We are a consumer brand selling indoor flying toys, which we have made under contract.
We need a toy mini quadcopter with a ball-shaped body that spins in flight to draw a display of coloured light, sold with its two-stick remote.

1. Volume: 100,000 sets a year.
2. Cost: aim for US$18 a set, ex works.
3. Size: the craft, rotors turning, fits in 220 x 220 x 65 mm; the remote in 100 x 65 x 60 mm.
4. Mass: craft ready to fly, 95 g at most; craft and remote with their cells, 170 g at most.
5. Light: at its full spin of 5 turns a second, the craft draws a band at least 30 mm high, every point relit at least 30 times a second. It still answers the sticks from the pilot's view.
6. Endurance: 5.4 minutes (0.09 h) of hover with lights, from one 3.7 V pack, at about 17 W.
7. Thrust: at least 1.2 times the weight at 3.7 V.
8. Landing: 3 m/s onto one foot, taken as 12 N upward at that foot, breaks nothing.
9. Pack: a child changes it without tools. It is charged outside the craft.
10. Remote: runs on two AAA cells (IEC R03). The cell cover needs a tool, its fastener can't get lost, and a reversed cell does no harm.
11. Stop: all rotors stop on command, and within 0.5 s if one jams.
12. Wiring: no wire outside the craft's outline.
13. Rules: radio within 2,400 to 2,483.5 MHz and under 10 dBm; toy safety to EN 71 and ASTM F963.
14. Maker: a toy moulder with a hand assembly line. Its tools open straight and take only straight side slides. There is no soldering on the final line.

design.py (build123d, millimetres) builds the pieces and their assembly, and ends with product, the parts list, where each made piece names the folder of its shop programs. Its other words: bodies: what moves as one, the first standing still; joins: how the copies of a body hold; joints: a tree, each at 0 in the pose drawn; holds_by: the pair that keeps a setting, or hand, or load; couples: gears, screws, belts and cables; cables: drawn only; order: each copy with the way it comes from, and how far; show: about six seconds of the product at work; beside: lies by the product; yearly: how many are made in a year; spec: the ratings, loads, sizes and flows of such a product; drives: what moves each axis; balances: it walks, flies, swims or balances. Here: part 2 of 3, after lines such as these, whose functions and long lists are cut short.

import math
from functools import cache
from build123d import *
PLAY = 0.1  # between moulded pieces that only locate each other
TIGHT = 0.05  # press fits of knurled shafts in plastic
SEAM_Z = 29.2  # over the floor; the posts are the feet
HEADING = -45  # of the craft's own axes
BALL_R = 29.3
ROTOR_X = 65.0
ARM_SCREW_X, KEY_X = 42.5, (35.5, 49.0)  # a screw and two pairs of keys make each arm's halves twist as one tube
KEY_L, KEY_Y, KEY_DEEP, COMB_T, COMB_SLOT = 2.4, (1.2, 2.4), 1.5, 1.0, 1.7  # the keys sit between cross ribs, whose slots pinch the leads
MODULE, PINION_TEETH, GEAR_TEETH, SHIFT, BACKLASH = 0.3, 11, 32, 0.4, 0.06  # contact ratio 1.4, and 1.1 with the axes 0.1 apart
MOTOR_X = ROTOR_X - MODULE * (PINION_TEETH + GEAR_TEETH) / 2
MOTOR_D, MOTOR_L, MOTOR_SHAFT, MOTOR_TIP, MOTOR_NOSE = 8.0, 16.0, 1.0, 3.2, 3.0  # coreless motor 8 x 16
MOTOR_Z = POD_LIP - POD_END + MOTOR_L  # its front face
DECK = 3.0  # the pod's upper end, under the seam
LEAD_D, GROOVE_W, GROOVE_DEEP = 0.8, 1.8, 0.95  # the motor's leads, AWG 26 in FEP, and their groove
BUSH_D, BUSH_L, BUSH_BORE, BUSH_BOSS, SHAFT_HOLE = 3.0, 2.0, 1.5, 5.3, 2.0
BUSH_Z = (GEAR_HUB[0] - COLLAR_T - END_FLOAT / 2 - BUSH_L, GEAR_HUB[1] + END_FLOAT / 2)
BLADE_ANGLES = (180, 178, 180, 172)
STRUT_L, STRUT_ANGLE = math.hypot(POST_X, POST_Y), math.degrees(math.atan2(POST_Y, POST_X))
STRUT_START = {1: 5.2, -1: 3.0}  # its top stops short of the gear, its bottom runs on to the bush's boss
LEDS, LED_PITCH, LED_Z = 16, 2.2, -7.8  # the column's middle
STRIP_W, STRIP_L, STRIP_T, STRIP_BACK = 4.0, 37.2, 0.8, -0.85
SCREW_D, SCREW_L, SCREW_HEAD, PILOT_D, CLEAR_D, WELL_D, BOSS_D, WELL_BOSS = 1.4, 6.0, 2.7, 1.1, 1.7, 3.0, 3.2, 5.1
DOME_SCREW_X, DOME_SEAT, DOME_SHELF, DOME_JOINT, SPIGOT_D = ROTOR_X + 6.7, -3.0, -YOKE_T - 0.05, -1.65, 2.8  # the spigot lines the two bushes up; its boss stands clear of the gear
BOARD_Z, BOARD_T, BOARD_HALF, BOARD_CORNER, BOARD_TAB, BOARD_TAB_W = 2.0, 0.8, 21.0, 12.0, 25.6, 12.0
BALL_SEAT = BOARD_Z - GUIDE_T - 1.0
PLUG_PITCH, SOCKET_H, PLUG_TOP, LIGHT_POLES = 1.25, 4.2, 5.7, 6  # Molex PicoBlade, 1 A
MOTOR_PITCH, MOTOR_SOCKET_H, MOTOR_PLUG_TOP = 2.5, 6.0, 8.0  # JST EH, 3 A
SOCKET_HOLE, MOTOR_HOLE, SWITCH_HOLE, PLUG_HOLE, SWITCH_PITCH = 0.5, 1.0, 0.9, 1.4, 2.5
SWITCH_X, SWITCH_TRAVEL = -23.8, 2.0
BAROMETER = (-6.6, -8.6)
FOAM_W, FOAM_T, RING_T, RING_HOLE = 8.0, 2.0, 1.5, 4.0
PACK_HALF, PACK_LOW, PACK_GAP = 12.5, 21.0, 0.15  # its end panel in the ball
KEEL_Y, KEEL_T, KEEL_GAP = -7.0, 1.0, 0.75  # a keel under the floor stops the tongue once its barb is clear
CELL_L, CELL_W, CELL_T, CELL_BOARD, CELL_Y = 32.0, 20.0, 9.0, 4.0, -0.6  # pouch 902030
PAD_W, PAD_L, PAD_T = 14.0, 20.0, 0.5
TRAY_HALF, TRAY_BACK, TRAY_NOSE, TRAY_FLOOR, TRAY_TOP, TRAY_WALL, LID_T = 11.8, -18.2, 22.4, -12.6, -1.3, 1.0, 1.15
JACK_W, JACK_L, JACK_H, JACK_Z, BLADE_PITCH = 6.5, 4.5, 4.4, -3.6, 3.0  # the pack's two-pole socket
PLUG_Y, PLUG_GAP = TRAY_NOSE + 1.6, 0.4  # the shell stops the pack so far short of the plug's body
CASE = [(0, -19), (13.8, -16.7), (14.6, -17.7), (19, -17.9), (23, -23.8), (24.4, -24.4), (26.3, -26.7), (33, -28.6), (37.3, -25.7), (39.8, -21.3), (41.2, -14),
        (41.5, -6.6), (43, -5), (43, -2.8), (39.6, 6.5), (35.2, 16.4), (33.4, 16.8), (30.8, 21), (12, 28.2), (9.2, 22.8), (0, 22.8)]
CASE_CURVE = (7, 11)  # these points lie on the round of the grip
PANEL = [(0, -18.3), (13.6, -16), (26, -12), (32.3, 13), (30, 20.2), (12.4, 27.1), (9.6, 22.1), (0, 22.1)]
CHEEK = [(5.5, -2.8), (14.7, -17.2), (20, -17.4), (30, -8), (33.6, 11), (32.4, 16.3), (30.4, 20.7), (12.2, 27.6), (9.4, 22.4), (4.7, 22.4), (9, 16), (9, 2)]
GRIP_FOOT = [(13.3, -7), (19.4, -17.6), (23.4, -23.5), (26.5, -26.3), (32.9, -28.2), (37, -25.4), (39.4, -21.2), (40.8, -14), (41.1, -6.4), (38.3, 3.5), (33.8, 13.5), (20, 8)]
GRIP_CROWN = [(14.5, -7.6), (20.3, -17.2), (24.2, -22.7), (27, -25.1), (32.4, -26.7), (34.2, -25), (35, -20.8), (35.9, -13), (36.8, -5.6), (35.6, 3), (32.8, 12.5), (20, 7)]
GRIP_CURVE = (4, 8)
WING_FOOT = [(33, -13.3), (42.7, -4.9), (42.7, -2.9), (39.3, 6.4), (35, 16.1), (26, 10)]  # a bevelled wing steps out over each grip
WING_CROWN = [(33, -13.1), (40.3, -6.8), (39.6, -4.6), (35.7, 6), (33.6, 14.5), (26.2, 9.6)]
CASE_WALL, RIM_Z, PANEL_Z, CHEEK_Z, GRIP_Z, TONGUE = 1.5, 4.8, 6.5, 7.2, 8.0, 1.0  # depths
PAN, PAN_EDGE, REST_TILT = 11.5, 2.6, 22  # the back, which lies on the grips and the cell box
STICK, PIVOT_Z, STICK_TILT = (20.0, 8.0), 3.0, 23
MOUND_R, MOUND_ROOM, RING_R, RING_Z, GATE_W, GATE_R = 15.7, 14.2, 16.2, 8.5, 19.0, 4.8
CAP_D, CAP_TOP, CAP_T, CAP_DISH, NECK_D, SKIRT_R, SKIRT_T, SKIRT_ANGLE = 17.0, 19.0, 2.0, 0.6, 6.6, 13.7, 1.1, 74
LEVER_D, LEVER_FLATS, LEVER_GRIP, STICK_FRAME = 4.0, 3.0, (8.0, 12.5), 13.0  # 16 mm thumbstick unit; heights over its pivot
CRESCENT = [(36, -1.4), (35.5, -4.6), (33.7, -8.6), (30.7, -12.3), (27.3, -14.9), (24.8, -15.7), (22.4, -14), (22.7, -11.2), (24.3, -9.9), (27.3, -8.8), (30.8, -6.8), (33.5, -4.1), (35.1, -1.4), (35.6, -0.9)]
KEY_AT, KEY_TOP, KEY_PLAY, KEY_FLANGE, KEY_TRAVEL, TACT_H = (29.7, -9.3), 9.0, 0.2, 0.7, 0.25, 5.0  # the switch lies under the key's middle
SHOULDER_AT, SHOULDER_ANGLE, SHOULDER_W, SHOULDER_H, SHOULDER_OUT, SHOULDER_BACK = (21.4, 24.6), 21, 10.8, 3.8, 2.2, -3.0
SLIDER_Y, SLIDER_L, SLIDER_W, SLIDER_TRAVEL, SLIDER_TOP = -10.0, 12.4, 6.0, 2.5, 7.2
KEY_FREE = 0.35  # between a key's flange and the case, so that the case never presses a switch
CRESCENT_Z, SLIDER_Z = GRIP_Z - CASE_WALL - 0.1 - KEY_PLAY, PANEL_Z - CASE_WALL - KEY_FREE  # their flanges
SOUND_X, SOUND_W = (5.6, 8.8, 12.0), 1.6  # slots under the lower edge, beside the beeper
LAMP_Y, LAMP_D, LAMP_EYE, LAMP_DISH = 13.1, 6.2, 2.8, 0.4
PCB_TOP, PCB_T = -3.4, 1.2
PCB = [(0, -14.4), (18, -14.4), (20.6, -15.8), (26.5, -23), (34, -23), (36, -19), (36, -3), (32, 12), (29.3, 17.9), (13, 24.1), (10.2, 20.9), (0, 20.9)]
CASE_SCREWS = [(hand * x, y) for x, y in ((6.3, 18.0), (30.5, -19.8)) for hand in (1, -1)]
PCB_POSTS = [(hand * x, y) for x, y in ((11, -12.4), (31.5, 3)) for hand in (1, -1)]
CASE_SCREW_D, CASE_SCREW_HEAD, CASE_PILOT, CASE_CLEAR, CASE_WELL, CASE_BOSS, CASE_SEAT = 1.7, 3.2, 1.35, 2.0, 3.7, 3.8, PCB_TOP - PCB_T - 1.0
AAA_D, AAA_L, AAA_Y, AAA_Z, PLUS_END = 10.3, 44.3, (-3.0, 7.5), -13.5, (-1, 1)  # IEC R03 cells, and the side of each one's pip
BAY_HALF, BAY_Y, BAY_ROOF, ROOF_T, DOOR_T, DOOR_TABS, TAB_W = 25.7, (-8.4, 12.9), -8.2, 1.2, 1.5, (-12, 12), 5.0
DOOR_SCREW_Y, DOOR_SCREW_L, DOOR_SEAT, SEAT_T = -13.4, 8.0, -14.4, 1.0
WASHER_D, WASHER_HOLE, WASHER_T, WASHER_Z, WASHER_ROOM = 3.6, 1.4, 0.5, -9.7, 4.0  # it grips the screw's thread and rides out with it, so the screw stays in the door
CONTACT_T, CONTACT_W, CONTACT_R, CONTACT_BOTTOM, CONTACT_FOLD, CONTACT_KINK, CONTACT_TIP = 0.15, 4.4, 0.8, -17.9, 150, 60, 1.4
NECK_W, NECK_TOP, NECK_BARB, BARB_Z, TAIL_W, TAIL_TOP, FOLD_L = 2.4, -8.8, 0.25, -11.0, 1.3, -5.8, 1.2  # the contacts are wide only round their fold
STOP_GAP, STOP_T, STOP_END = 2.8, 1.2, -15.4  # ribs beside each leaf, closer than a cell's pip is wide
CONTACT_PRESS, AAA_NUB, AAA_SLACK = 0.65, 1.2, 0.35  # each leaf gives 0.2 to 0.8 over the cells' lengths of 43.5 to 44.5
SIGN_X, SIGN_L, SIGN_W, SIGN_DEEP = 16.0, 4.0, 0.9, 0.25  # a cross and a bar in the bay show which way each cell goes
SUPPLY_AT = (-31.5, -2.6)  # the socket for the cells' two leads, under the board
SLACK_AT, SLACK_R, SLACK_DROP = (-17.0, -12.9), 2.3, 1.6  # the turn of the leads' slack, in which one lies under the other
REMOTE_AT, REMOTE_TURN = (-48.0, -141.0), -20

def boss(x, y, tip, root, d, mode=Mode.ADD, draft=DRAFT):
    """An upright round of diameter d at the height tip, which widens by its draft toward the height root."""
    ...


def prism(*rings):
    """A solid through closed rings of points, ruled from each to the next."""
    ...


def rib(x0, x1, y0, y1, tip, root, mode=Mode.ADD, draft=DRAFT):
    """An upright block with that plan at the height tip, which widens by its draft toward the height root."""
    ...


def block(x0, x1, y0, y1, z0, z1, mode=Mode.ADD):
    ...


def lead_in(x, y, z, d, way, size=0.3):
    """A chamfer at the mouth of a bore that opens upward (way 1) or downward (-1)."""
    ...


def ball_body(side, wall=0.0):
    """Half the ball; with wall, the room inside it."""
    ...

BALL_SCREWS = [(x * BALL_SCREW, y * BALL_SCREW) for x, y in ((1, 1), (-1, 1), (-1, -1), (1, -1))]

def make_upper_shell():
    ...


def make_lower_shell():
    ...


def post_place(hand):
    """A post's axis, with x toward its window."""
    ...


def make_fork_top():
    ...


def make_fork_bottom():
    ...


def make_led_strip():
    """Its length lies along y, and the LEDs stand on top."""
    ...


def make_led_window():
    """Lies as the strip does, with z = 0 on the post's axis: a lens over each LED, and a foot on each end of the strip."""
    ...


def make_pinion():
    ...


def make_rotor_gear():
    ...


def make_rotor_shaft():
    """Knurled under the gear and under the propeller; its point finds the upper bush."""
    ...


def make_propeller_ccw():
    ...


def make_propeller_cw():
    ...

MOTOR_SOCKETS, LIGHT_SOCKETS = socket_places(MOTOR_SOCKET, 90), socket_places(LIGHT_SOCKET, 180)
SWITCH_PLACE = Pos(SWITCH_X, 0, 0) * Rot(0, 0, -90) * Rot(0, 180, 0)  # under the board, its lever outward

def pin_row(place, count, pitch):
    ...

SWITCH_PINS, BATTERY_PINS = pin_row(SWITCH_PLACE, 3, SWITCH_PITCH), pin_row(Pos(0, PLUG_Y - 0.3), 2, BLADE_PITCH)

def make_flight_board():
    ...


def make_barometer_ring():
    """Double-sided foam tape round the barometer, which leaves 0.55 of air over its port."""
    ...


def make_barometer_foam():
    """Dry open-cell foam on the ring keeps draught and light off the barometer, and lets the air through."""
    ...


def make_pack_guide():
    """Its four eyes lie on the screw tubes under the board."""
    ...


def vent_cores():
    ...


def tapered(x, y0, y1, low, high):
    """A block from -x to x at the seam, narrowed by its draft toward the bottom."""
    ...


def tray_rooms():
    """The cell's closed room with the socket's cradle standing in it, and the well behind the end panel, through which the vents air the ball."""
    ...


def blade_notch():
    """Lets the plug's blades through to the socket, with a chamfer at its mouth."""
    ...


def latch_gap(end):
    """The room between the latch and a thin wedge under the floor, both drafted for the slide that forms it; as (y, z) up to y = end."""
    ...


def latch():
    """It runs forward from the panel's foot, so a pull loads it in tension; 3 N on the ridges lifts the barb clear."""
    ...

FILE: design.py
def latch_keel():
    """The tongue's stop, drafted for the same slide."""
    (root, _), (end, tongue) = latch_gap(KEEL_Y)[:2]
    with BuildPart() as keel:
        with Locations(Plane.XZ):
            rib(-KEEL_T / 2, KEEL_T / 2, tongue + KEEL_GAP, TRAY_FLOOR, -end, -root)
    return keel.part


def make_battery_tray():
    with BuildPart() as tray:
        add(ball_body(-1))
        add(tapered(PACK_HALF, -BALL_R - 1, TRAY_BACK + 0.8, -PACK_LOW, -PACK_GAP), mode=Mode.INTERSECT)
        add(tapered(TRAY_HALF, TRAY_BACK, TRAY_NOSE, TRAY_FLOOR, TRAY_TOP))
        add([latch(), latch_keel()])
        add([*tray_rooms(), vent_cores()], mode=Mode.SUBTRACT)
        add(blade_notch(), mode=Mode.SUBTRACT)
    return tray.part


def make_battery_lid():
    """Shuts the cell in on all sides."""
    inner, back = TRAY_HALF - TRAY_WALL, TRAY_BACK + 0.8 + PLAY
    with BuildPart() as lid:
        block(-TRAY_HALF, TRAY_HALF, back, TRAY_NOSE - PLAY, TRAY_TOP, TRAY_TOP + LID_T)
        for hand in (1, -1):  # tongues locate it between the walls
            block(hand * (inner - 1.2), hand * (inner - PLAY), TRAY_BACK + TRAY_WALL + PLAY, TRAY_NOSE - TRAY_WALL - 2 * PLAY, TRAY_TOP - 0.7, TRAY_TOP)
    return lid.part


def make_cell_pad():
    """Double-sided foam tape under the cell."""
    with BuildPart() as pad:
        with BuildSketch():
            RectangleRounded(PAD_W, PAD_L, 1)
        extrude(amount=PAD_T)
    return pad.part


# ---------------------------------------------------------------- remote

def both_halves(half):
    return [*half[1:-1], *([half[-1]] if half[-1][1] != half[-2][1] else []), *[(-x, y) for x, y in half[-2:0:-1]], *([half[0]] if half[0][1] != half[1][1] else [])]


def inset(points, by):
    """An anticlockwise outline with each side moved inward."""
    out = []
    for a, b, c in zip([points[-1], *points], points, [*points[1:], points[0]]):
        m, n = (Vector(p[1] - q[1], q[0] - p[0]).normalized() for p, q in ((a, b), (b, c)))
        out.append(tuple(Vector(b) + (m + n) * (by / (1 + m.dot(n))))[:2])
    return out


def layer(rings, curves=()):
    """A solid through outlines at their heights; the points between each pair of indices in curves make one spline."""
    wires = []
    for points, z in rings:
        points, edges, k = [Vector(x, y, z) for x, y in [*points, points[0]]], [], 0
        while k < len(points) - 1:
            to = dict(curves).get(k, k + 1)
            edges.append(Edge.make_line(points[k], points[to]) if to == k + 1 else Edge.make_spline(points[k:to + 1], parameters=list(range(to - k + 1))))
            k = to
        wires.append(Wire(edges))
    return Solid.make_loft(wires, ruled=True)


def case_layer(*steps):
    """The case's outline, inset by so much at each height."""
    outline, (a, b) = both_halves(CASE), CASE_CURVE
    last = 2 * (len(CASE) - 2)
    return layer([(inset(outline, by), z) for by, z in steps], [(a - 1, b - 1), (last - b, last - a)])


def pair(shape):
    return [shape, shape.mirror(Plane.YZ)]


def grip_body(wall=0.0):
    belly = [(a + (c - a) * 0.3, b + (d - b) * 0.3) for (a, b), (c, d) in zip(GRIP_FOOT, GRIP_CROWN)]
    rings = ((GRIP_FOOT, 2.0), (belly, GRIP_Z - 2.2 - wall / 2), (GRIP_CROWN, GRIP_Z - wall))
    return layer([(inset(points, wall * share), z) for (points, z), share in zip(rings, (1, 1, 0.7))], [GRIP_CURVE])


def wing_body(wall=0.0):
    return layer([(inset(WING_FOOT, wall), RIM_Z - 1.4 - wall / 2), (inset(WING_CROWN, wall * 0.8), GRIP_Z - wall)])


def crescent(grow, z):
    """The right crescent key's outline."""
    return Wire([Edge.make_spline([Vector(x, y, z) for x, y in inset(CRESCENT[::-1], -grow)], periodic=True)])


def slider_outline(length, width):
    x, y = length / 2, width / 2
    return [(x - 2, -y), (x, -0.9), (x, 0.9), (x - 2, y), (2 - x, y), (-x, 0.9), (-x, -0.9), (2 - x, -y)]


def shoulder_place(hand):
    """On a horn's edge, y outward."""
    return Location((hand * SHOULDER_AT[0], SHOULDER_AT[1], 0), -hand * SHOULDER_ANGLE)


STICKS = [(hand * STICK[0], STICK[1]) for hand in (1, -1)]


def mound(radius, low):
    with BuildPart() as dome:
        with BuildSketch(Plane.XZ):
            with Locations((0, PIVOT_Z)):
                Circle(radius)
            with Locations((0, low)):
                Rectangle(radius, radius * 2, align=Align.MIN, mode=Mode.INTERSECT)
        revolve()
    return dome.part


@cache
def front_rooms(wall):
    panel = both_halves(PANEL)
    return [case_layer((wall, -0.5), (wall + 0.13, RIM_Z - wall - 0.4), (wall + 0.6, RIM_Z - wall)),
            layer([(inset(panel, wall + 0.3), 2.5), (inset(panel, wall + 0.6), PANEL_Z - wall)]), *pair(grip_body(wall)), *pair(wing_body(wall)),
            *[Pos(x, y) * mound(MOUND_R - wall * (MOUND_R - MOUND_ROOM) / CASE_WALL, PIVOT_Z) for x, y in STICKS]]


def front_openings():
    with BuildPart() as gates:
        with BuildSketch(Plane.XY.offset(PANEL_Z + 2.5)):
            with Locations(*STICKS):
                RectangleRounded(GATE_W, GATE_W, GATE_R)
        extrude(amount=MOUND_R)
        with BuildSketch(Plane.XY.offset(RIM_Z - 0.5)):
            with Locations((0, SLIDER_Y)):
                Polygon(*slider_outline(SLIDER_L + SLIDER_TRAVEL + 2 * KEY_FREE, SLIDER_W + 2 * KEY_PLAY), align=None)
            with Locations((0, LAMP_Y)):
                Circle(LAMP_D / 2)
        extrude(amount=4)
        add(pair(Solid.extrude(Face(crescent(KEY_PLAY, RIM_Z)), (0, 0, 5))))
    return gates.part


def key_pockets():
    return pair(Solid.make_loft([crescent(KEY_FLANGE + 0.4, RIM_Z - 1), crescent(KEY_FLANGE + 0.3, GRIP_Z - CASE_WALL - 0.1)]))


def case_rebate():
    return case_layer((0.75, -0.2), (0.8, TONGUE + PLAY))


def make_remote_front():
    panel = both_halves(PANEL)
    with BuildPart() as rings:
        for x, y in STICKS:
            boss(x, y, RING_Z, RIM_Z - 1.8, 2 * RING_R - 0.4, draft=3)
        add(case_layer((0.4, 2), (0.55, RING_Z + 1)), mode=Mode.INTERSECT)
    with BuildPart() as front:
        add([case_layer((0, 0), (0.13, RIM_Z - 1.2), (1.2, RIM_Z)), layer([(panel, 2.5), (inset(panel, 0.15), PANEL_Z - 0.5), (inset(panel, 0.6), PANEL_Z)]),
             *pair(layer([(CHEEK, 2.8), (inset(CHEEK, 0.12), CHEEK_Z - 0.5), (inset(CHEEK, 0.6), CHEEK_Z)])), *pair(grip_body()), *pair(wing_body())])
        add([rings.part, *[Pos(x, y) * mound(MOUND_R, RING_Z - 0.5) for x, y in STICKS]])
        add([*front_rooms(CASE_WALL), *key_pockets()], mode=Mode.SUBTRACT)
        add([front_openings(), case_rebate()], mode=Mode.SUBTRACT)
        for x, y in CASE_SCREWS:
            face = PANEL_Z if y > 0 else GRIP_Z
            boss(x, y, PCB_TOP, face - 0.8, CASE_BOSS)
            if y > 0:  # tied to the wall
                rib(x - 1.5, x + 1.5, y, y + 3.5, RIM_Z - 2.5, face - 1.2)
            boss(x, y, face - CASE_WALL, PCB_TOP, CASE_PILOT - 0.45, Mode.SUBTRACT, 1)
            boss(x, y, CASE_SEAT + SCREW_L + 0.8, PCB_TOP, CASE_PILOT, Mode.SUBTRACT, 0)
            lead_in(x, y, PCB_TOP, CASE_PILOT, -1)
    return front.part


HEEL_Y = min(y for x, y in inset(both_halves(CASE), PAN_EDGE))


def back_z(y):
    """The plane on which the remote lies."""
    return -PAN - (y - HEEL_Y) * math.tan(math.radians(REST_TILT))


def beyond_back(rise=0.0, y1=40):
    """All that lies behind that plane, raised by rise, as far up as y1."""
    ring = lambda x: [(x, -30, back_z(-30) + rise), (x, y1, back_z(y1) + rise), (x, y1, -50), (x, -30, -50)]
    return prism(ring(-50), ring(50))


def cell_bay(wall=0.0):
    """The room for two AAA cells; with wall, the plastic round it."""
    with BuildPart() as bay:
        rib(-BAY_HALF - wall, BAY_HALF + wall, BAY_Y[0] - wall, BAY_Y[1] + wall, BAY_ROOF + wall, -32, draft=0.5)
    return bay.part


def case_wells(wall=0.0):
    with BuildPart() as wells:
        for x, y in CASE_SCREWS:
            boss(x, y, CASE_SEAT + wall, -PAN - 0.5 + wall, CASE_WELL + 2 * wall)
    return wells.part


def shoulder_notches():
    half = SHOULDER_W / 2 + KEY_PLAY
    return [shoulder_place(hand) * Solid.make_box(2 * half, 4, SHOULDER_H + 3, Plane((-half, -2.2, -SHOULDER_H - 2 * KEY_PLAY))) for hand in (1, -1)]


def sound_slots():
    with BuildPart() as slots:
        for x in SOUND_X:
            rib(x - SOUND_W / 2, x + SOUND_W / 2, CASE[0][1] - 0.5, PCB[0][1], PCB_TOP - 0.6, TONGUE + 0.5, draft=1.5)
    return slots.part


TAB_Z = back_z(BAY_Y[1]) + DOOR_T


def tab_windows():
    return [Solid.make_box(TAB_W + 0.6, 6, 1.4, Plane((x - TAB_W / 2 - 0.3, BAY_Y[1] - 0.2, TAB_Z - PLAY))) for x in DOOR_TABS]


def back_room(wall):
    return case_layer((wall - 0.02, TONGUE + 1), (wall + 0.3, 2.3 + wall / 2 - PAN), (PAN_EDGE + wall * 0.45, wall - PAN))


def make_remote_back():
    with BuildPart() as box:
        rib(-BAY_HALF - CASE_WALL, BAY_HALF + CASE_WALL, BAY_Y[0] - CASE_WALL, BAY_Y[1] + CASE_WALL + 0.1, -30, 0.5 - PAN, draft=0.5)
        fillet(box.edges().filter_by(lambda e: abs(e.tangent_at(0).Z) > 0.9), 1.5)
        add([beyond_back(), beyond_back(DOOR_T, BAY_Y[1])], mode=Mode.SUBTRACT)
    with BuildPart() as room:
        add(back_room(CASE_WALL))
        add([cell_bay(ROOF_T), case_wells(1.0)], mode=Mode.SUBTRACT)
        boss(0, DOOR_SCREW_Y, DOOR_SEAT + DOOR_SCREW_L + 1.4, -PAN, CASE_BOSS, Mode.SUBTRACT)
        rib(-WASHER_ROOM / 2 - 1, WASHER_ROOM / 2 + 1, CASE[0][1], BAY_Y[0] - 0.5, WASHER_Z + 1, -PAN, Mode.SUBTRACT)
        for x, y in CASE_SCREWS[:2]:  # these wells are tied to the wall
            rib(x - 2.5, x + 2.5, y, y + 4.2, CASE_SEAT + 0.8, -PAN, Mode.SUBTRACT)
        for x, y in PCB_POSTS:
            boss(x, y, PCB_TOP - PCB_T, -PAN, 2.0, Mode.SUBTRACT)
    with BuildPart() as back:
        add([case_layer((0, 0), (0.3, 2.3 - PAN), (PAN_EDGE, -PAN)), case_layer((0.85, -0.5), (0.9, TONGUE)), box.part])
        add([room.part, cell_bay(), case_wells(), *shoulder_notches(), sound_slots(), *tab_windows()], mode=Mode.SUBTRACT)
        for plus, y in zip(PLUS_END, AAA_Y):
            stop, near = AAA_L / 2 + AAA_SLACK + 0.05, STOP_GAP / 2
            for way in (1, -1):
                for hand in (1, -1):  # these grip the contact's barbs, and spare its leaf from a knock or a reversed cell's pip
                    rib(hand * stop, hand * (BAY_HALF + 0.5), y + way * near, y + way * (near + STOP_T), STOP_END, BAY_ROOF + 0.3)
                rib(plus * (stop - AAA_NUB), plus * (stop + 0.5), y + way * (near + 0.9), y + way * (near + 0.9 + STOP_T), STOP_END + 0.3, BAY_ROOF + 0.3)  # a flat end can't reach the plus leaf
            with BuildSketch(Plane.XY.offset(BAY_ROOF)):
                with Locations((SIGN_X, y), (-SIGN_X, y)):
                    Rectangle(SIGN_W, SIGN_L)
                with Locations((plus * SIGN_X, y)):
                    Rectangle(SIGN_L, SIGN_W)
            extrude(amount=SIGN_DEEP, mode=Mode.SUBTRACT)
            block(0.9 - BAY_HALF, 0.02 - BAY_HALF, y - TAIL_W / 2 - 0.2, y + TAIL_W / 2 + 0.2, BAY_ROOF - 0.5, TAIL_TOP, Mode.SUBTRACT)  # for the left contact's tail
        for x, y in CASE_SCREWS:
            boss(x, y, CASE_SEAT - 0.5, PCB_TOP, CASE_CLEAR, Mode.SUBTRACT, 0)
        boss(0, DOOR_SCREW_Y, WASHER_Z, -PAN - 0.1, WASHER_ROOM, Mode.SUBTRACT)
        boss(0, DOOR_SCREW_Y, DOOR_SEAT + DOOR_SCREW_L + 0.4, WASHER_Z, CASE_PILOT, Mode.SUBTRACT, 0)
        lead_in(0, DOOR_SCREW_Y, WASHER_Z, CASE_PILOT, -1, 0.2)
    return back.part


def make_remote_door():
    low, high = BAY_Y[0] - CASE_WALL - 0.3, BAY_Y[1] - PLAY
    with BuildPart() as door:
        with BuildSketch(Plane.YZ):
            Polygon((low - 0.2, back_z(low) - 1), (high, back_z(high) - 1), (high, back_z(high) + DOOR_T), (low - 0.2, back_z(low - 0.2) + DOOR_T), align=None)
        extrude(amount=BAY_HALF + CASE_WALL, both=True)
        rib(-3.2, 3.2, DOOR_SCREW_Y - 3.1, low - 0.05, -PAN, back_z(low) - 0.5)
        for x in DOOR_TABS:
            rib(x - TAB_W / 2, x + TAB_W / 2, high - 1.8, high + 1.6, TAB_Z + 1.1, TAB_Z, draft=0)
            rib(x - 0.5, x + 0.5, AAA_Y[1] - 3.5, AAA_Y[1] + 2.5, AAA_Z - AAA_D / 2 - AAA_SLACK, TAB_Z - 0.3)  # keeps the upper cell in
        add(beyond_back(), mode=Mode.SUBTRACT)
        boss(0, DOOR_SCREW_Y, DOOR_SEAT, back_z(low) - 1, CASE_WELL - 0.1, Mode.SUBTRACT)
        boss(0, DOOR_SCREW_Y, DOOR_SEAT + SEAT_T, 0.1 - PAN, WASHER_ROOM, Mode.SUBTRACT)
        boss(0, DOOR_SCREW_Y, DOOR_SEAT - 0.5, -PAN, CASE_CLEAR, Mode.SUBTRACT, 0)
    return door.part


def make_stick_cap():
    """Origin on the stick's pivot: thumb dish, neck and the skirt that closes the gate and keeps the cap captive."""
    inner, neck, rim = SKIRT_R - SKIRT_T, NECK_D / 2, CAP_D / 2
    polar = lambda r, a: (r * math.sin(math.radians(a)), r * math.cos(math.radians(a)))
    on = lambda r, x: (x, math.sqrt(r * r - x * x))
    with BuildPart() as cap:
        with BuildSketch(Plane.XZ):
            with BuildLine():
                ThreePointArc((0, CAP_TOP - CAP_DISH), (rim / 2, CAP_TOP - CAP_DISH * 0.72), (rim - 0.8, CAP_TOP))
                RadiusArc((rim - 0.8, CAP_TOP), (rim, CAP_TOP - 0.8), 0.8)
                Polyline((rim, CAP_TOP - 0.8), (rim, CAP_TOP - CAP_T + 0.3), (neck, CAP_TOP - CAP_T - 0.8), on(SKIRT_R, neck))
                RadiusArc(on(SKIRT_R, neck), polar(SKIRT_R, SKIRT_ANGLE), SKIRT_R)
                hem = on(inner, polar(SKIRT_R, SKIRT_ANGLE)[1])[::-1]
                Line(polar(SKIRT_R, SKIRT_ANGLE), hem)
                RadiusArc(hem, on(inner, neck), -inner)
                Polyline(on(inner, neck), (neck - 0.1, LEVER_GRIP[0]), (0, LEVER_GRIP[0]), (0, CAP_TOP - CAP_DISH))
            make_face()
        revolve()
        with BuildSketch(Plane.XY.offset(LEVER_GRIP[0])):  # the lever's two flats
            Circle(LEVER_D / 2)
            Rectangle(LEVER_D + 1, LEVER_FLATS - TIGHT, mode=Mode.INTERSECT)
        extrude(amount=LEVER_GRIP[1] - LEVER_GRIP[0], mode=Mode.SUBTRACT)
        lead_in(0, 0, LEVER_GRIP[0], LEVER_D - 0.3, -1, 0.4)
        boss(0, 0, CAP_TOP - CAP_T - 0.2, LEVER_GRIP[1], LEVER_FLATS - 0.3, Mode.SUBTRACT)
    return cap.part


def make_crescent_key_right():
    under = CRESCENT_Z
    with BuildPart() as key:
        add(Solid.make_loft([crescent(0, under), crescent(-0.04, KEY_TOP - 0.3), crescent(-0.25, KEY_TOP)], ruled=True))
        extrude(Face(crescent(KEY_FLANGE, under)), 0.9, dir=(0, 0, -1))
        boss(*KEY_AT, PCB_TOP + TACT_H, under - 0.5, 2.4)
    return key.part


def make_crescent_key_left():
    with BuildPart() as key:
        add(make_crescent_key_right().mirror(Plane.YZ))
    return key.part


SHOULDER_Z = -KEY_PLAY - SHOULDER_H / 2


def make_shoulder_key():
    """Pressed along -z; its flange lies behind the horn's wall."""
    with BuildPart() as key:
        rib(-SHOULDER_W / 2 + 0.05, SHOULDER_W / 2 - 0.05, -SHOULDER_H / 2 + 0.05, SHOULDER_H / 2 - 0.05, SHOULDER_OUT, SHOULDER_BACK + 1)
        chamfer(key.faces().sort_by(Axis.Z)[-1].edges(), 0.6)
        rib(-SHOULDER_W / 2 - 1, SHOULDER_W / 2 + 1, -SHOULDER_H / 2 - 0.6, SHOULDER_H / 2 + 0.6, SHOULDER_BACK + 1, SHOULDER_BACK, draft=0)
        for hand in (1, -1):
            rib(hand * 1.2, hand * (SHOULDER_W / 2 - 1.2), -0.8, 0.8, SHOULDER_OUT - 1.2, SHOULDER_BACK, Mode.SUBTRACT)
    return key.part


def make_power_slider():
    under = SLIDER_Z
    with BuildPart() as slider:
        add(layer([(slider_outline(SLIDER_L, SLIDER_W), under), (inset(slider_outline(SLIDER_L, SLIDER_W), 0.05), SLIDER_TOP - 0.3), (inset(slider_outline(SLIDER_L, SLIDER_W), 0.35), SLIDER_TOP)]))
        rib(-1.5, 1.5, -SLIDER_W / 2 + 0.6, SLIDER_W / 2 - 0.6, SLIDER_TOP + 0.7, SLIDER_TOP, draft=15)
        rib(-SLIDER_L / 2 - SLIDER_TRAVEL - 0.8, SLIDER_L / 2 + SLIDER_TRAVEL + 0.8, -SLIDER_W / 2 - 0.9, SLIDER_W / 2 + 0.9, under, under - 1.2, draft=0)
        rib(-2.4, 2.4, -2.2, 2.2, under - 2, under - 1)
        rib(-1.25 - PLAY, 1.25 + PLAY, -1 - PLAY, 1 + PLAY, PCB_TOP + 9, under - 2, Mode.SUBTRACT)  # rides on the switch's lever, 2.5 x 2
        for hand in (1, -1):
            rib(hand * 2.6, hand * (SLIDER_L / 2 - 1.6), -1.4, 1.4, SLIDER_TOP - 1.2, under - 1.2, Mode.SUBTRACT)
    return slider.part


def make_lamp_lens():
    """A small domed eye in a dish."""
    under, face = PANEL_Z - CASE_WALL, PANEL_Z + 0.2
    with BuildPart() as lens:
        with BuildSketch(Plane.XZ):
            with BuildLine():
                Polyline((0, face + 0.2), (0, under), ((LAMP_D - PLAY) / 2, under), ((LAMP_D - PLAY) / 2, face - 0.3), (LAMP_D / 2 - 0.35, face), (LAMP_D / 2 - 0.8, face), (LAMP_EYE / 2, face - LAMP_DISH))
                TangentArc((0, face + 0.2), (LAMP_EYE / 2, face - LAMP_DISH), tangent=(1, 0))
            make_face()
        revolve()
        boss(0, 0, under, under - 1, LAMP_D + 1.6, draft=0)
        boss(0, 0, face - LAMP_DISH - 1.1, under - 1, LAMP_D - 2.4, Mode.SUBTRACT, 2)
    return lens.part


CONTACT_X = BAY_HALF - 0.03 - CONTACT_T / 2
CONTACT_PLACES, BRIDGE_PLACE = [Pos(-CONTACT_X, y, 0) for y in AAA_Y], Location((CONTACT_X, sum(AAA_Y) / 2, 0), 180)
SUPPLY_PLACE = Pos(*SUPPLY_AT, PCB_TOP - PCB_T) * Rot(0, 180, 0)
STICK_LEGS = [(x * 5, y * 6.33) for x in (1, -1) for y in (1, -1)]  # the usual pattern of the 16 mm thumbstick: frame, potentiometers, push switch
STICK_PINS = [*[(-8.73, k * 2.5) for k in (-1, 0, 1)], *[(k * 2.5, -8.73) for k in (-1, 0, 1)], *[(x, y * 3.25) for x in (5.75, 10.25) for y in (1, -1)]]
SUPPLY_PINS, SLIDER_PINS = pin_row(SUPPLY_PLACE, 2, PLUG_PITCH), pin_row(Pos(0, SLIDER_Y), 3, SWITCH_PITCH)
STICK_HOLE = 1.1


def make_remote_board():
    with BuildPart() as board:
        with BuildSketch():
            Polygon(*both_halves(PCB), align=None)
            for d, places in ((CASE_CLEAR, CASE_SCREWS), (SOCKET_HOLE, SUPPLY_PINS), (SWITCH_HOLE, SLIDER_PINS),
                              (STICK_HOLE, [(x + u, y + v) for x, y in STICKS for u, v in STICK_LEGS + STICK_PINS])):
                with Locations(*places):
                    Circle(d / 2, mode=Mode.SUBTRACT)
        extrude(amount=PCB_T)
    return board.part


def contact_legs():
    """The height at which a contact's fold begins, and the length of its leaf, which is drawn free, into the cell."""
    mid, reach = CONTACT_R + CONTACT_T / 2, CONTACT_X - AAA_L / 2 + CONTACT_PRESS - CONTACT_T / 2
    return CONTACT_BOTTOM + mid + CONTACT_T / 2, (reach - 2 * mid) / math.sin(math.radians(CONTACT_FOLD))


def contact_back(tail):
    """Half the flat back of a contact, as (across, z): the shoulder that stops on the ribs, a barb, and a tail or a chamfered end."""
    neck = NECK_W / 2
    end = [(neck, NECK_TOP), (TAIL_W / 2, NECK_TOP + 0.4), (TAIL_W / 2, TAIL_TOP)] if tail else [(neck, NECK_TOP - 0.4), (neck - 0.4, NECK_TOP)]
    return [(CONTACT_W / 2, contact_legs()[0]), (CONTACT_W / 2, STOP_END), (neck, STOP_END), (neck, BARB_Z), (neck + NECK_BARB, BARB_Z), (neck, BARB_Z + 1.2), *end]


def spring_contact(tail):
    """Its back lies on x = 0 against the bay's end wall."""
    (start, leaf), mid, half = contact_legs(), CONTACT_R + CONTACT_T / 2, contact_back(tail)
    with BuildPart() as contact:
        with BuildSketch(Plane.XZ):
            with BuildLine():
                ends = []
                for off in (CONTACT_T / 2, -CONTACT_T / 2):  # its inner and its outer face
                    fold = JernArc((off, start), (0, -1), mid - off, CONTACT_FOLD)
                    run = Line(fold @ 1, fold @ 1 + (fold % 1) * leaf)
                    kink = JernArc(run @ 1, run % 1, mid - off, CONTACT_KINK)
                    ends.append(Line(kink @ 1, kink @ 1 + (kink % 1) * CONTACT_TIP) @ 1)
                Line(*ends)
                Line((CONTACT_T / 2, start), (-CONTACT_T / 2, start))
            make_face()
        extrude(amount=CONTACT_W / 2, both=True)
        with Locations(Pos(run.start_point().X, 0, run.start_point().Y) * Rot(0, 180 - CONTACT_FOLD, 0)):
            for hand in (1, -1):
                block(-leaf, 1, hand * NECK_W / 2, hand * CONTACT_W, FOLD_L, 2 * leaf, Mode.SUBTRACT)
        with BuildSketch(Plane.YZ):
            Polygon(*half, *[(-y, z) for y, z in half[::-1]], align=None)
        extrude(amount=CONTACT_T / 2, both=True)
    return contact.part


def make_cell_contact():
    """Its tail takes a lead, over the bay's roof."""
    return spring_contact(True)


def make_cell_bridge():
    """Two leaves on one bar put the cells in series."""
    pitch = AAA_Y[1] - AAA_Y[0]
    with BuildPart() as bridge:
        block(-CONTACT_T / 2, CONTACT_T / 2, -pitch / 2, pitch / 2, STOP_END - FOLD_L, STOP_END)
        with GridLocations(1, pitch, 1, 2):
            add(spring_contact(False))
    return bridge.part


# ---------------------------------------------------------------- bought parts

def make_motor_can():
    """Its front face lies on z = 0."""
    with BuildPart() as can:
        boss(0, 0, 0, -MOTOR_L, MOTOR_D, draft=0)
        fillet(can.edges().filter_by(GeomType.CIRCLE), 0.3)
        boss(0, 0, 0.4, 0, MOTOR_NOSE, draft=0)
        boss(0, 0, 0.4 - MOTOR_L, -MOTOR_L, MOTOR_D - 1.4, Mode.SUBTRACT, 0)  # the brush cap lies inside the rim
        boss(0, 0, 0.4, 2 - MOTOR_L, MOTOR_SHAFT + 0.06, Mode.SUBTRACT, 0)
    return can.part


def make_motor_shaft():
    with BuildPart() as shaft:
        boss(0, 0, MOTOR_TIP, 2.05 - MOTOR_L, MOTOR_SHAFT, draft=0)
        chamfer(shaft.edges().sort_by(Axis.Z)[-1], 0.1)
    return shaft.part


def make_bush():
    with BuildPart() as bush:
        boss(0, 0, BUSH_L, 0, BUSH_D, draft=0)
        boss(0, 0, BUSH_L, 0, BUSH_BORE, Mode.SUBTRACT, 0)
        chamfer(bush.edges().filter_by(GeomType.CIRCLE), 0.12)
    return bush.part


def tapping_screw(d, head, length=SCREW_L):
    with BuildPart() as screw:
        with BuildSketch(Plane.XZ):
            Polygon((0, -length), (0.1 * d, -length), (d / 2, 0.8 * d - length), (d / 2, 0), (head / 2, 0), (head / 2, 0.48 * d), (0.35 * head, 0.83 * d), (0, 0.83 * d), align=None)
        revolve()
        with BuildSketch(Plane.XY.offset(0.3 * d)):  # cross recess
            Rectangle(head / 2, 0.22 * d)
            Rectangle(0.22 * d, head / 2)
        extrude(amount=d, mode=Mode.SUBTRACT)
    return screw.part


def make_shell_screw():
    return tapping_screw(SCREW_D, SCREW_HEAD)


def make_case_screw():
    return tapping_screw(CASE_SCREW_D, CASE_SCREW_HEAD)


def make_door_screw():
    return tapping_screw(CASE_SCREW_D, CASE_SCREW_HEAD, DOOR_SCREW_L)


def make_retaining_washer():
    with BuildPart() as washer:
        boss(0, 0, 0, -WASHER_T, WASHER_D, draft=0)
        boss(0, 0, 0, -WASHER_T, WASHER_HOLE, Mode.SUBTRACT, 0)
    return washer.part


def make_light_socket():
    """Molex PicoBlade 53047, standing on the board."""
    half = (LIGHT_POLES - 1) * PLUG_PITCH / 2 + 1.5
    with BuildPart() as socket:
        block(-half, half, -1.15, 2.05, 0, SOCKET_H)
        block(0.5 - half, half - 0.5, -0.7, 1.6, 1.2, SOCKET_H, Mode.SUBTRACT)
        block(-0.5, 0.5, 1.5, 2.1, 2.2, SOCKET_H, Mode.SUBTRACT)  # keyway
        for x, y in pin_row(Location(), LIGHT_POLES, PLUG_PITCH):
            block(x - 0.16, x + 0.16, -0.16, 0.16, -2, 0)
    return socket.part


def make_light_plug():
    """Molex PicoBlade 51021, home in its socket."""
    half = (LIGHT_POLES - 1) * PLUG_PITCH / 2 + 1.01
    with BuildPart() as plug:
        block(-half, half, -0.71, 1.61, 1.2, SOCKET_H)
        block(-0.45, 0.45, 1.6, 2.0, 2.4, SOCKET_H)  # key
        block(-half - 0.4, half + 0.4, -1.0, 2.0, SOCKET_H, PLUG_TOP)
    return plug.part


def make_supply_socket():
    """Molex PicoBlade 53048, lying on the board with its mouth toward -y."""
    half = PLUG_PITCH / 2 + 1.5
    with BuildPart() as socket:
        block(-half, half, -4.45, 1.05, 0, 3.5)
        block(0.5 - half, half - 0.5, -4.45, -1.45, 0.5, 2.8, Mode.SUBTRACT)
        block(-0.5, 0.5, -4.45, -2.45, 2.7, 3.5, Mode.SUBTRACT)  # keyway
        for x, y in pin_row(Location(), 2, PLUG_PITCH):
            block(x - 0.16, x + 0.16, -0.16, 0.16, -2, 0)
    return socket.part


def make_supply_plug():
    """Molex PicoBlade 51021, home in its socket."""
    half = PLUG_PITCH / 2 + 1.01
    with BuildPart() as plug:
        block(-half, half, -4.45, -1.45, 0.49, 2.81)
        block(-0.45, 0.45, -4.45, -2.65, 2.8, 3.2)  # key
        block(-half - 0.4, half + 0.4, -5.95, -4.45, 0.2, 3.2)
    return plug.part


def make_motor_socket():
    """JST B2B-EH-A, its pins clipped to 2."""
    half = MOTOR_PITCH / 2 + 2.5
    with BuildPart() as socket:
        block(-half, half, -2.2, 1.6, 0, MOTOR_SOCKET_H)
        block(0.6 - half, half - 0.6, -1.6, 1.1, 1.5, MOTOR_SOCKET_H, Mode.SUBTRACT)
        block(1.5 - half, half - 1.5, 1.0, 1.7, 2.2, MOTOR_SOCKET_H, Mode.SUBTRACT)  # keyway
        for x, y in pin_row(Location(), 2, MOTOR_PITCH):
            block(x - 0.32, x + 0.32, -0.32, 0.32, -2, 0)
    return socket.part


def make_motor_plug():
    """JST EHR-2, home in its socket."""
    half = MOTOR_PITCH / 2 + 1.91
    with BuildPart() as plug:
        block(-half, half, -1.61, 1.11, 1.5, MOTOR_SOCKET_H)
        block(1 - half, half - 1, 1.1, 1.6, 2.4, MOTOR_SOCKET_H)  # key
        block(-half - 0.55, half + 0.55, -2.2, 1.6, MOTOR_SOCKET_H, MOTOR_PLUG_TOP)
    return plug.part


def make_barometer():
    with BuildPart() as chip:
        block(-1.25, 1.25, -1, 1, 0, 0.95)
        boss(0.6, 0.4, 0.7, 0.95, 0.3, Mode.SUBTRACT, 0)
    return chip.part


def pack_blades():
    for x, y in pin_row(Location(), 2, BLADE_PITCH):
        yield x - 0.25, x + 0.25, TRAY_NOSE - TRAY_WALL - 3.2, PLUG_Y, JACK_Z - 1, JACK_Z + 1


def make_battery_plug():
    """Hangs under the flight board, its blades toward the pack."""
    with BuildPart() as plug:
        block(-3.5, 3.5, TRAY_NOSE + PLUG_GAP, PLUG_Y + 1.4, JACK_Z - 2, BOARD_Z)
        for x, y in BATTERY_PINS:
            block(x - 0.25, x + 0.25, y - 0.6, y + 0.6, BOARD_Z, BOARD_Z + 2)
        for blade in pack_blades():
            block(*blade)
        chamfer(plug.edges().group_by(Axis.Y)[0].filter_by(Axis.X), 0.4)
    return plug.part

def make_battery_socket():
    with BuildPart() as socket:
        block(-JACK_W / 2, JACK_W / 2, TRAY_NOSE - TRAY_WALL - 0.15 - JACK_L + 0.2, TRAY_NOSE - TRAY_WALL - 0.15, JACK_Z - JACK_H / 2, JACK_Z + JACK_H / 2)
        for x0, x1, y0, y1, z0, z1 in pack_blades():
            block(x0, x1, y0 - 0.4, y1, z0 - 0.2, z1 + 0.2, Mode.SUBTRACT)
        chamfer([edge for mouth in socket.faces().sort_by(Axis.Y)[-1].inner_wires() for edge in mouth.edges()], 0.45)
    return socket.part


def make_cell():
    with BuildPart() as cell:
        block(-CELL_W / 2, CELL_W / 2, -CELL_L / 2, CELL_L / 2 - CELL_BOARD, 0, CELL_T)
        fillet(cell.edges().filter_by(Axis.Y), 1.6)
        fillet(cell.faces().sort_by(Axis.Y)[0].edges(), 0.8)
    return cell.part


def make_cell_protection():
    with BuildPart() as board:
        block(1 - CELL_W / 2, CELL_W / 2 - 1, CELL_L / 2 - CELL_BOARD, CELL_L / 2, 0.5, CELL_T - 2)
        fillet(board.faces().sort_by(Axis.Y)[-1].edges(), 0.6)
    return board.part


def slide_switch(length, width, height, lever, travel, turn):
    """Body and lever of an SPDT slide switch on the board; turned by 90 degrees, its lever points to -y."""
    place = Location((0, 0, (width if turn else height) / 2), (turn, 0, 0))
    with BuildPart() as body:
        with Locations(place):
            Box(length, width, height)
            with Locations((0, 0, height / 2)):
                Box(lever[0] + travel, lever[1] + 0.1, 2, mode=Mode.SUBTRACT)
        for x, y in pin_row(Location(), 3, SWITCH_PITCH):
            block(x - 0.3, x + 0.3, -0.2, 0.2, -3.2, 0.2)
    with BuildPart() as knob:
        with Locations(place), Locations((travel / 2, 0, height / 2 - 0.95)):
            Box(*lever, 4.95, align=(Align.CENTER, Align.CENTER, Align.MIN))
    return body.part, knob.part


def make_power_switch():
    return slide_switch(8.5, 3.7, 3.5, (2, 1.5), SWITCH_TRAVEL, 90)[0]


def make_power_switch_lever():
    return slide_switch(8.5, 3.7, 3.5, (2, 1.5), SWITCH_TRAVEL, 90)[1]


def make_remote_switch():
    return slide_switch(11.6, 4, 5, (2.5, 2), SLIDER_TRAVEL, 0)[0]


def make_remote_switch_lever():
    return slide_switch(11.6, 4, 5, (2.5, 2), SLIDER_TRAVEL, 0)[1]


def make_tact_switch():
    with BuildPart() as body:
        block(-3, 3, -3, 3, 0, 3.5)
        for y in (-2.25, 2.25):
            block(-4.4, 4.4, y - 0.35, y + 0.35, 0, 0.3)
        boss(0, 0, 2.7 - KEY_TRAVEL, 3.5, 3.6, Mode.SUBTRACT, 0)
    return body.part


def make_tact_button():
    with BuildPart() as button:
        boss(0, 0, TACT_H, 2.7, 3.5, draft=0)
    return button.part


def make_side_switch():
    """Stands on the board behind a shoulder key."""
    with BuildPart() as body:
        block(-3.5, 3.5, SHOULDER_BACK - 4.5, SHOULDER_BACK - 1, 0, 3.5)
        block(-1.55, 1.55, SHOULDER_BACK - 2 - KEY_TRAVEL, SHOULDER_BACK, 0.95, 2.45, Mode.SUBTRACT)
    return body.part


def make_side_button():
    with BuildPart() as button:
        block(-1.5, 1.5, SHOULDER_BACK - 2, SHOULDER_BACK, 1.0, 2.4)
    return button.part


def make_thumbstick():
    """Frame, two potentiometers and the push switch of a 16 mm thumbstick, on the board."""
    half, pivot = STICK_FRAME / 2, PIVOT_Z - PCB_TOP
    with BuildPart() as frame:
        block(-half, half, -half, half, 0.8, pivot + 3.6)
        chamfer(frame.faces().sort_by(Axis.Z)[-1].edges(), 0.6)
        block(-half - 3, -half, -4.5, 4.5, 0, pivot + 4)
        block(-4.5, 4.5, -half - 3, -half, 0, pivot + 4)
        block(half - 1.3, half + 4.3, -3.5, 3.5, 0, 4.5)
        for x, y in STICK_LEGS + STICK_PINS:
            block(x - 0.35, x + 0.35, y - 0.2, y + 0.2, -3, 1)
        with Locations((0, 0, pivot)):
            Sphere(3.55, mode=Mode.SUBTRACT)
        boss(0, 0, pivot + 0.5, pivot + 4.2, 5.2, Mode.SUBTRACT, 28)
    return frame.part


def make_thumbstick_lever():
    with BuildPart() as lever:
        Sphere(3.5)
        boss(0, 0, LEVER_GRIP[1], 0, LEVER_D, draft=0)
        for hand in (1, -1):
            block(-LEVER_D, LEVER_D, hand * LEVER_FLATS / 2, hand * LEVER_D, LEVER_GRIP[0] - 1, LEVER_GRIP[1], Mode.SUBTRACT)
    return lever.part


def make_aaa_cell():
    with BuildPart() as cell:
        boss(0, 0, AAA_L - AAA_NUB, 0, AAA_D, draft=0)
        chamfer(cell.edges().filter_by(GeomType.CIRCLE), 0.4)
        boss(0, 0, AAA_L, AAA_L - AAA_NUB, 3.7, draft=0)
    return cell.part


# ---------------------------------------------------------------- assembly

CRAFT = Pos(0, 0, SEAM_Z) * Rot(0, 0, HEADING)
ARMS = [Pos(0, 0, SEAM_Z) * Rot(0, 0, 90 * k) for k in range(4)]
ROTORS = [arm * Pos(ROTOR_X, 0, 0) for arm in ARMS]
MOTORS = [arm * Pos(MOTOR_X, 0, 0) for arm in ARMS]
COLUMNS = [rotor * post_place(hand) * Location(Plane((0, 0, LED_Z), x_dir=(0, 1, 0), z_dir=(1, 0, 0))) for rotor in ROTORS for hand in (1, -1)]
ON_BOARD, UNDER_BOARD = CRAFT * Pos(0, 0, BOARD_Z + BOARD_T), CRAFT * Pos(0, 0, BOARD_Z)
CELL_Z = TRAY_FLOOR + TRAY_WALL + PAD_T
REMOTE = Pos(*REMOTE_AT, -back_z(0) * math.cos(math.radians(REST_TILT))) * Rot(0, 0, REMOTE_TURN) * Rot(REST_TILT, 0, 0)
ON_PCB = REMOTE * Pos(0, 0, PCB_TOP)
HANDS, FLIP = (1, -1), Rot(180, 0, 0)

if __name__ == "__main__":
    fork_top, fork_bottom, strip, window = make_fork_top(), make_fork_bottom(), make_led_strip(), make_led_window()
    can, motor_shaft, pinion, gear, shaft, bush = make_motor_can(), make_motor_shaft(), make_pinion(), make_rotor_gear(), make_rotor_shaft(), make_bush()
    ccw, cw, shell_screw, case_screw = make_propeller_ccw(), make_propeller_cw(), make_shell_screw(), make_case_screw()
    cap, shoulder_key, contact = make_stick_cap(), make_shoulder_key(), make_cell_contact()
    assembly = Compound(children=[
        CRAFT * make_lower_shell(),  # Lower shell-1
        CRAFT * make_upper_shell(),  # Upper shell-1
        *[rotor * fork_bottom for rotor in ROTORS],  # Fork bottom
        *[rotor * fork_top for rotor in ROTORS],  # Fork top
        *[column * Pos(0, 0, STRIP_BACK) * strip for column in COLUMNS],  # LED strip
        *[column * window for column in COLUMNS],  # LED window
        *[motor * Pos(0, 0, MOTOR_Z) * can for motor in MOTORS],  # Motor can
        *[motor * Pos(0, 0, MOTOR_Z) * motor_shaft for motor in MOTORS],  # Motor shaft
        *[motor * pinion for motor in MOTORS],  # Pinion
        *[rotor * gear for rotor in ROTORS],  # Rotor gear
        *[rotor * shaft for rotor in ROTORS],  # Rotor shaft
        *[rotor * Pos(0, 0, z) * bush for z in BUSH_Z for rotor in ROTORS],  # Bush
        *[ROTORS[k] * Rot(0, 0, BLADE_ANGLES[k]) * ccw for k in (0, 2)],  # Propeller CCW
        *[ROTORS[k] * Rot(0, 0, BLADE_ANGLES[k]) * cw for k in (1, 3)],  # Propeller CW
        *[arm * Pos(DOME_SCREW_X, 0, DOME_SEAT) * FLIP * shell_screw for arm in ARMS],  # Shell screw
        *[CRAFT * Pos(x, y, BALL_SEAT) * FLIP * shell_screw for x, y in BALL_SCREWS],  # Shell screw
        *[arm * Pos(ARM_SCREW_X, 0, DOME_SEAT) * FLIP * shell_screw for arm in ARMS],  # Shell screw
        CRAFT * make_pack_guide(),  # Pack guide-1
        UNDER_BOARD * make_flight_board(),  # Flight board-1
        *[ON_BOARD * place * make_motor_socket() for place in MOTOR_SOCKETS],  # Motor socket
        *[ON_BOARD * place * make_motor_plug() for place in MOTOR_SOCKETS],  # Motor plug
        *[ON_BOARD * place * make_light_socket() for place in LIGHT_SOCKETS],  # Light socket
        *[ON_BOARD * place * make_light_plug() for place in LIGHT_SOCKETS],  # Light plug
        ON_BOARD * Pos(*BAROMETER) * make_barometer(),  # Barometer-1
        ON_BOARD * Pos(*BAROMETER) * make_barometer_ring(),  # Barometer ring-1
        ON_BOARD * Pos(*BAROMETER, RING_T) * make_barometer_foam(),  # Barometer foam-1
        UNDER_BOARD * SWITCH_PLACE * make_power_switch(),  # Power switch-1
        UNDER_BOARD * SWITCH_PLACE * make_power_switch_lever(),  # Power switch lever-1
        CRAFT * make_battery_plug(),  # Battery plug-1
        CRAFT * make_battery_tray(),  # Battery tray-1
        CRAFT * make_battery_lid(),  # Battery lid-1
        CRAFT * make_battery_socket(),  # Battery socket-1
        CRAFT * Pos(0, CELL_Y - CELL_BOARD / 2, CELL_Z - PAD_T) * make_cell_pad(),  # Cell pad-1
        CRAFT * Pos(0, CELL_Y, CELL_Z) * make_cell(),  # Cell-1
        CRAFT * Pos(0, CELL_Y, CELL_Z) * make_cell_protection(),  # Cell protection-1
        REMOTE * make_remote_back(),  # Remote back-1
        REMOTE * make_remote_front(),  # Remote front-1
        REMOTE * make_remote_door(),  # Remote door-1
        ON_PCB * Pos(0, 0, -PCB_T) * make_remote_board(),  # Remote board-1
        *[ON_PCB * Pos(x, y) * make_thumbstick() for x, y in STICKS],  # Thumbstick
        *[REMOTE * Pos(x, y, PIVOT_Z) * make_thumbstick_lever() for x, y in STICKS],  # Thumbstick lever
        *[REMOTE * Pos(x, y, PIVOT_Z) * cap for x, y in STICKS],  # Stick cap
        REMOTE * make_crescent_key_right(),  # Crescent key right-1
        REMOTE * make_crescent_key_left(),  # Crescent key left-1
        *[ON_PCB * Pos(hand * KEY_AT[0], KEY_AT[1]) * make_tact_switch() for hand in HANDS],  # Tact switch
        *[ON_PCB * Pos(hand * KEY_AT[0], KEY_AT[1]) * make_tact_button() for hand in HANDS],  # Tact button
        *[REMOTE * shoulder_place(hand) * Pos(0, 0, SHOULDER_Z) * Rot(-90, 0, 0) * shoulder_key for hand in HANDS],  # Shoulder key
        *[ON_PCB * shoulder_place(hand) * make_side_switch() for hand in HANDS],  # Side switch
        *[ON_PCB * shoulder_place(hand) * make_side_button() for hand in HANDS],  # Side button
        REMOTE * Pos(SLIDER_TRAVEL / 2, SLIDER_Y) * make_power_slider(),  # Power slider-1
        ON_PCB * Pos(0, SLIDER_Y) * make_remote_switch(),  # Remote switch-1
        ON_PCB * Pos(0, SLIDER_Y) * make_remote_switch_lever(),  # Remote switch lever-1
        REMOTE * Pos(0, LAMP_Y) * make_lamp_lens(),  # Lamp lens-1
        *[REMOTE * place * contact for place in CONTACT_PLACES],  # Cell contact
        REMOTE * BRIDGE_PLACE * make_cell_bridge(),  # Cell bridge-1
        REMOTE * SUPPLY_PLACE * make_supply_socket(),  # Supply socket-1
        REMOTE * SUPPLY_PLACE * make_supply_plug(),  # Supply plug-1
        *[REMOTE * Pos(-hand * AAA_L / 2, y, AAA_Z) * Rot(0, hand * 90, 0) * make_aaa_cell() for hand, y in zip(PLUS_END, AAA_Y)],  # AAA cell
        *[REMOTE * Pos(x, y, CASE_SEAT) * FLIP * case_screw for x, y in CASE_SCREWS],  # Case screw
        REMOTE * Pos(0, DOOR_SCREW_Y, DOOR_SEAT) * FLIP * make_door_screw(),  # Door screw-1
        REMOTE * Pos(0, DOOR_SCREW_Y, WASHER_Z) * make_retaining_washer(),  # Retaining washer-1
    ])


# ---------------------------------------------------------------- product

def spot(place, *point):
    return [round(v, 3) for v in (place * Pos(*point)).position]


def way(place, *vector):
    return [round(v, 5) for v in ((place * Pos(*vector)).position - place.position).normalized()]


def copies(name, *numbers):
    return [f"{name}-{n}" for n in numbers]


def cable(d, finish, *legs):
    """Each leg: a place, then points in it with the way that the cable runs there."""
    return {"d": d, "finish": finish, "through": [["airframe", spot(place, *at), way(place, *along)] for place, *points in legs for at, along in points]}


def along_arm(y, z, side, over):
    """A lead's way toward the ball: pinched in the outer comb, past the screw, and pinched in the inner comb."""
    reach, inward = KEY_L / 2 + COMB_T, (-1, 0, 0)
    return [*[((KEY_X[1] + u, y, z), inward) for u in (reach, -reach + 0.5)], ((ARM_SCREW_X + 1.2, side, over), inward), ((ARM_SCREW_X - 1.2, side, over), inward),
            *[((KEY_X[0] + u, y, z), inward) for u in (reach - 0.5, -reach)]]


def motor_lead(k, pole):
    """From the brush cap through a slot of the pod, up its groove, along the arm and over to the plug."""
    y, low, groove = pole * (LEAD_D / 2 + 0.02), MOTOR_Z - MOTOR_L, MOTOR_X - (MOTOR_D + GROOVE_DEEP) / 2
    return cable(LEAD_D, [("red plastic", "blue plastic"), ("white plastic", "black plastic")][k % 2][pole < 0],
                 (ARMS[k], ((MOTOR_X - 1.2, y, low + 0.4), (0, 0, -1)), ((MOTOR_X - 2.9, y, low - 0.8), (-1, 0, 0)), ((groove, y, low + 0.6), (0, 0, 1)), ((groove, y, -DECK - 0.5), (0, 0, 1)),
                  *along_arm(y, -1.3, pole * 2, -0.45), ((27, y - 2.2, 3.3), (-1, -0.6, 1.4)), ((23.5, y - 5, 10), (-0.4, -0.4, 1))),
                 (ON_BOARD * MOTOR_SOCKETS[k], ((pole * MOTOR_PITCH / 2, -1.8, MOTOR_PLUG_TOP + 2.4), (0, 1, 0)), ((pole * MOTOR_PITCH / 2, 0, MOTOR_PLUG_TOP), (0, 0, -1))))


def light_lead(k, hand):
    """Three cores from the back of a strip through the strut, past the motor, along the arm and over to the plug; drawn as one."""
    strut = ROTORS[k] * Rot(0, 0, hand * STRUT_ANGLE)
    return cable(0.9, "white pvc",
                 (ROTORS[k] * post_place(hand), ((STRIP_BACK, 0, 0), (-1, 0, 0))),
                 (strut, ((STRUT_L - 5, 0, 0), (-1, 0, 0)), ((STRUT_START[1] + 0.4, 0, 0.55), (-1, 0, 0))),
                 (ARMS[k], ((ROTOR_X - 0.2, hand * 3.5, 0.55), (-1, 0, 0)), ((MOTOR_X, hand * 4.8, -1.4), (-1, 0, 0)), ((MOTOR_X - 4.1, hand * 2.5, -0.9), (-1, -hand, 0.2)),
                  *along_arm(hand * 0.43, -0.45, hand * 2.1, 0.4), ((25.5, 4.2 + hand * 1.0, 5.6), (-1, 0.4, 1.5))),
                 (ON_BOARD * LIGHT_SOCKETS[k], ((hand * 1.5 * PLUG_PITCH - 2.6, -1.4, PLUG_TOP + 3.2), (1, 0.7, 0)), ((hand * 1.5 * PLUG_PITCH, 0.4, PLUG_TOP), (0, 0, -1))))


def supply_lead(k):
    """From a left contact's tail into the plug, by a slack loop below the bay that lets the back lie open while it is plugged in."""
    (x, y), (u, v), r, z = SUPPLY_PINS[k], SLACK_AT, SLACK_R, TAIL_TOP - 0.5
    down, up, right, left = (0, -1, 0), (0, 1, 0), (1, 0, 0), (-1, 0, 0)
    lane, low = -BAY_HALF - 2.5 if k else -CONTACT_X, z - k * SLACK_DROP
    beside = [((-BAY_HALF - 1.9, AAA_Y[k] - 4.5, z - 0.1), (-0.3, -1, -0.2)), ((lane, y, low), down)] if k else []
    loop = [((lane, v + 2 * r, low), down), ((lane + r, v + r, low), right), ((u, v + r, low), right), ((u + r, v, low), down), ((u, v - r, low), left), ((x + r, v - r, low), left), ((x, v, low), up)]
    return cable(LEAD_D, "black pvc" if k else "red pvc", (REMOTE, ((-CONTACT_X, AAA_Y[k] - TAIL_W / 2, z), down), *beside, *loop, ((x, y - 5.95, z), up)))


def cell_lead(pole):
    x, y = pole * BLADE_PITCH / 2, CELL_Y + CELL_L / 2
    return cable(1.2, "red silicone" if pole > 0 else "black silicone", (CRAFT, ((x, y, CELL_Z + 1.6), (0, 1, 0)), ((x, y + 4, JACK_Z - JACK_H / 2), (0, 0, 1))))


def made(folder, material, finish, **more):
    return {"folder": folder, "material": material, "finish": finish, **more}


def bought(name, material, finish, grams, **more):
    return {"bought": name, "material": material, "finish": finish, "grams": grams, **more}


def put(names, along=None, travel=30):
    return {"put": [names] if isinstance(names, str) else names, **({"from": along, "travel": travel} if along else {})}


RED, CASE_GREY, YELLOW = "#c8383e paint", "#30343c plastic", "#f7e61e plastic"
MOTOR = "coreless motor 8 x 16, knurled shaft 1, 3.7 V, 60000 rpm, 0.52 ohm"
CELL = "lithium polymer pouch cell 902030, 3.7 V, 500 mAh, 25 C, with protection board and thermistor"
POWER_SWITCH, REMOTE_SWITCH = "miniature slide switch, side lever, on-off, 0.5 A 50 V", "miniature slide switch, top lever, on-off, 0.2 A 30 V"
THUMBSTICK = "thumbstick 16 mm, two 10k potentiometers, push switch, spring centred"
TACT, SIDE_TACT = "tactile switch 6 x 6 x 5, surface mount, 1.6 N", "tactile switch 7 x 3.5 x 3.5, side push, surface mount, 1.6 N"
FOUR, EIGHT, TWELVE, SIDES = range(1, 5), range(1, 9), range(1, 13), {1: "right", 2: "left"}
PROPELLERS = ["Propeller CCW-1", "Propeller CW-1", "Propeller CCW-2", "Propeller CW-2"]
UP, DOWN, FACE, BACK = [0, 0, 1], [0, 0, -1], way(REMOTE, 0, 0, 1), way(REMOTE, 0, 0, -1)
RATIO = GEAR_TEETH / PINION_TEETH
MOTOR_K, IDLE_AMPS, RATED_AMPS, PEAK_AMPS, MESH = 0.00058, 0.12, 1.6, 2.5, 0.9  # N m an ampere; a shunt in each motor's line lets the controller keep to the peak; the gears' efficiency
# Worked out for the 86.2 g of the craft as drawn: hover takes 11,200 rpm, 1.88 mN m and 1.36 A a motor, 4.8 A from the cell with the lights, for 5.4 minutes.
# Spinning at five turns a second takes 2.2 mN m and 1.59 A on one pair, without the guards' drag. Full throttle gives 14,000 rpm and 137 g of thrust on a full cell, and 114 g at 3.7 V.
ROTOR_RPM = 14000


def rotor_torque(amps):
    return round(MOTOR_K * (amps - IDLE_AMPS) * RATIO * MESH, 5)


def run_rotors(degrees):
    return {f"rotor {n}": degrees * (1 if n % 2 else -1) for n in FOUR}


product = {
    "name": "Ball quadcopter with spinning light display, and its remote",
    "yearly": 100000,
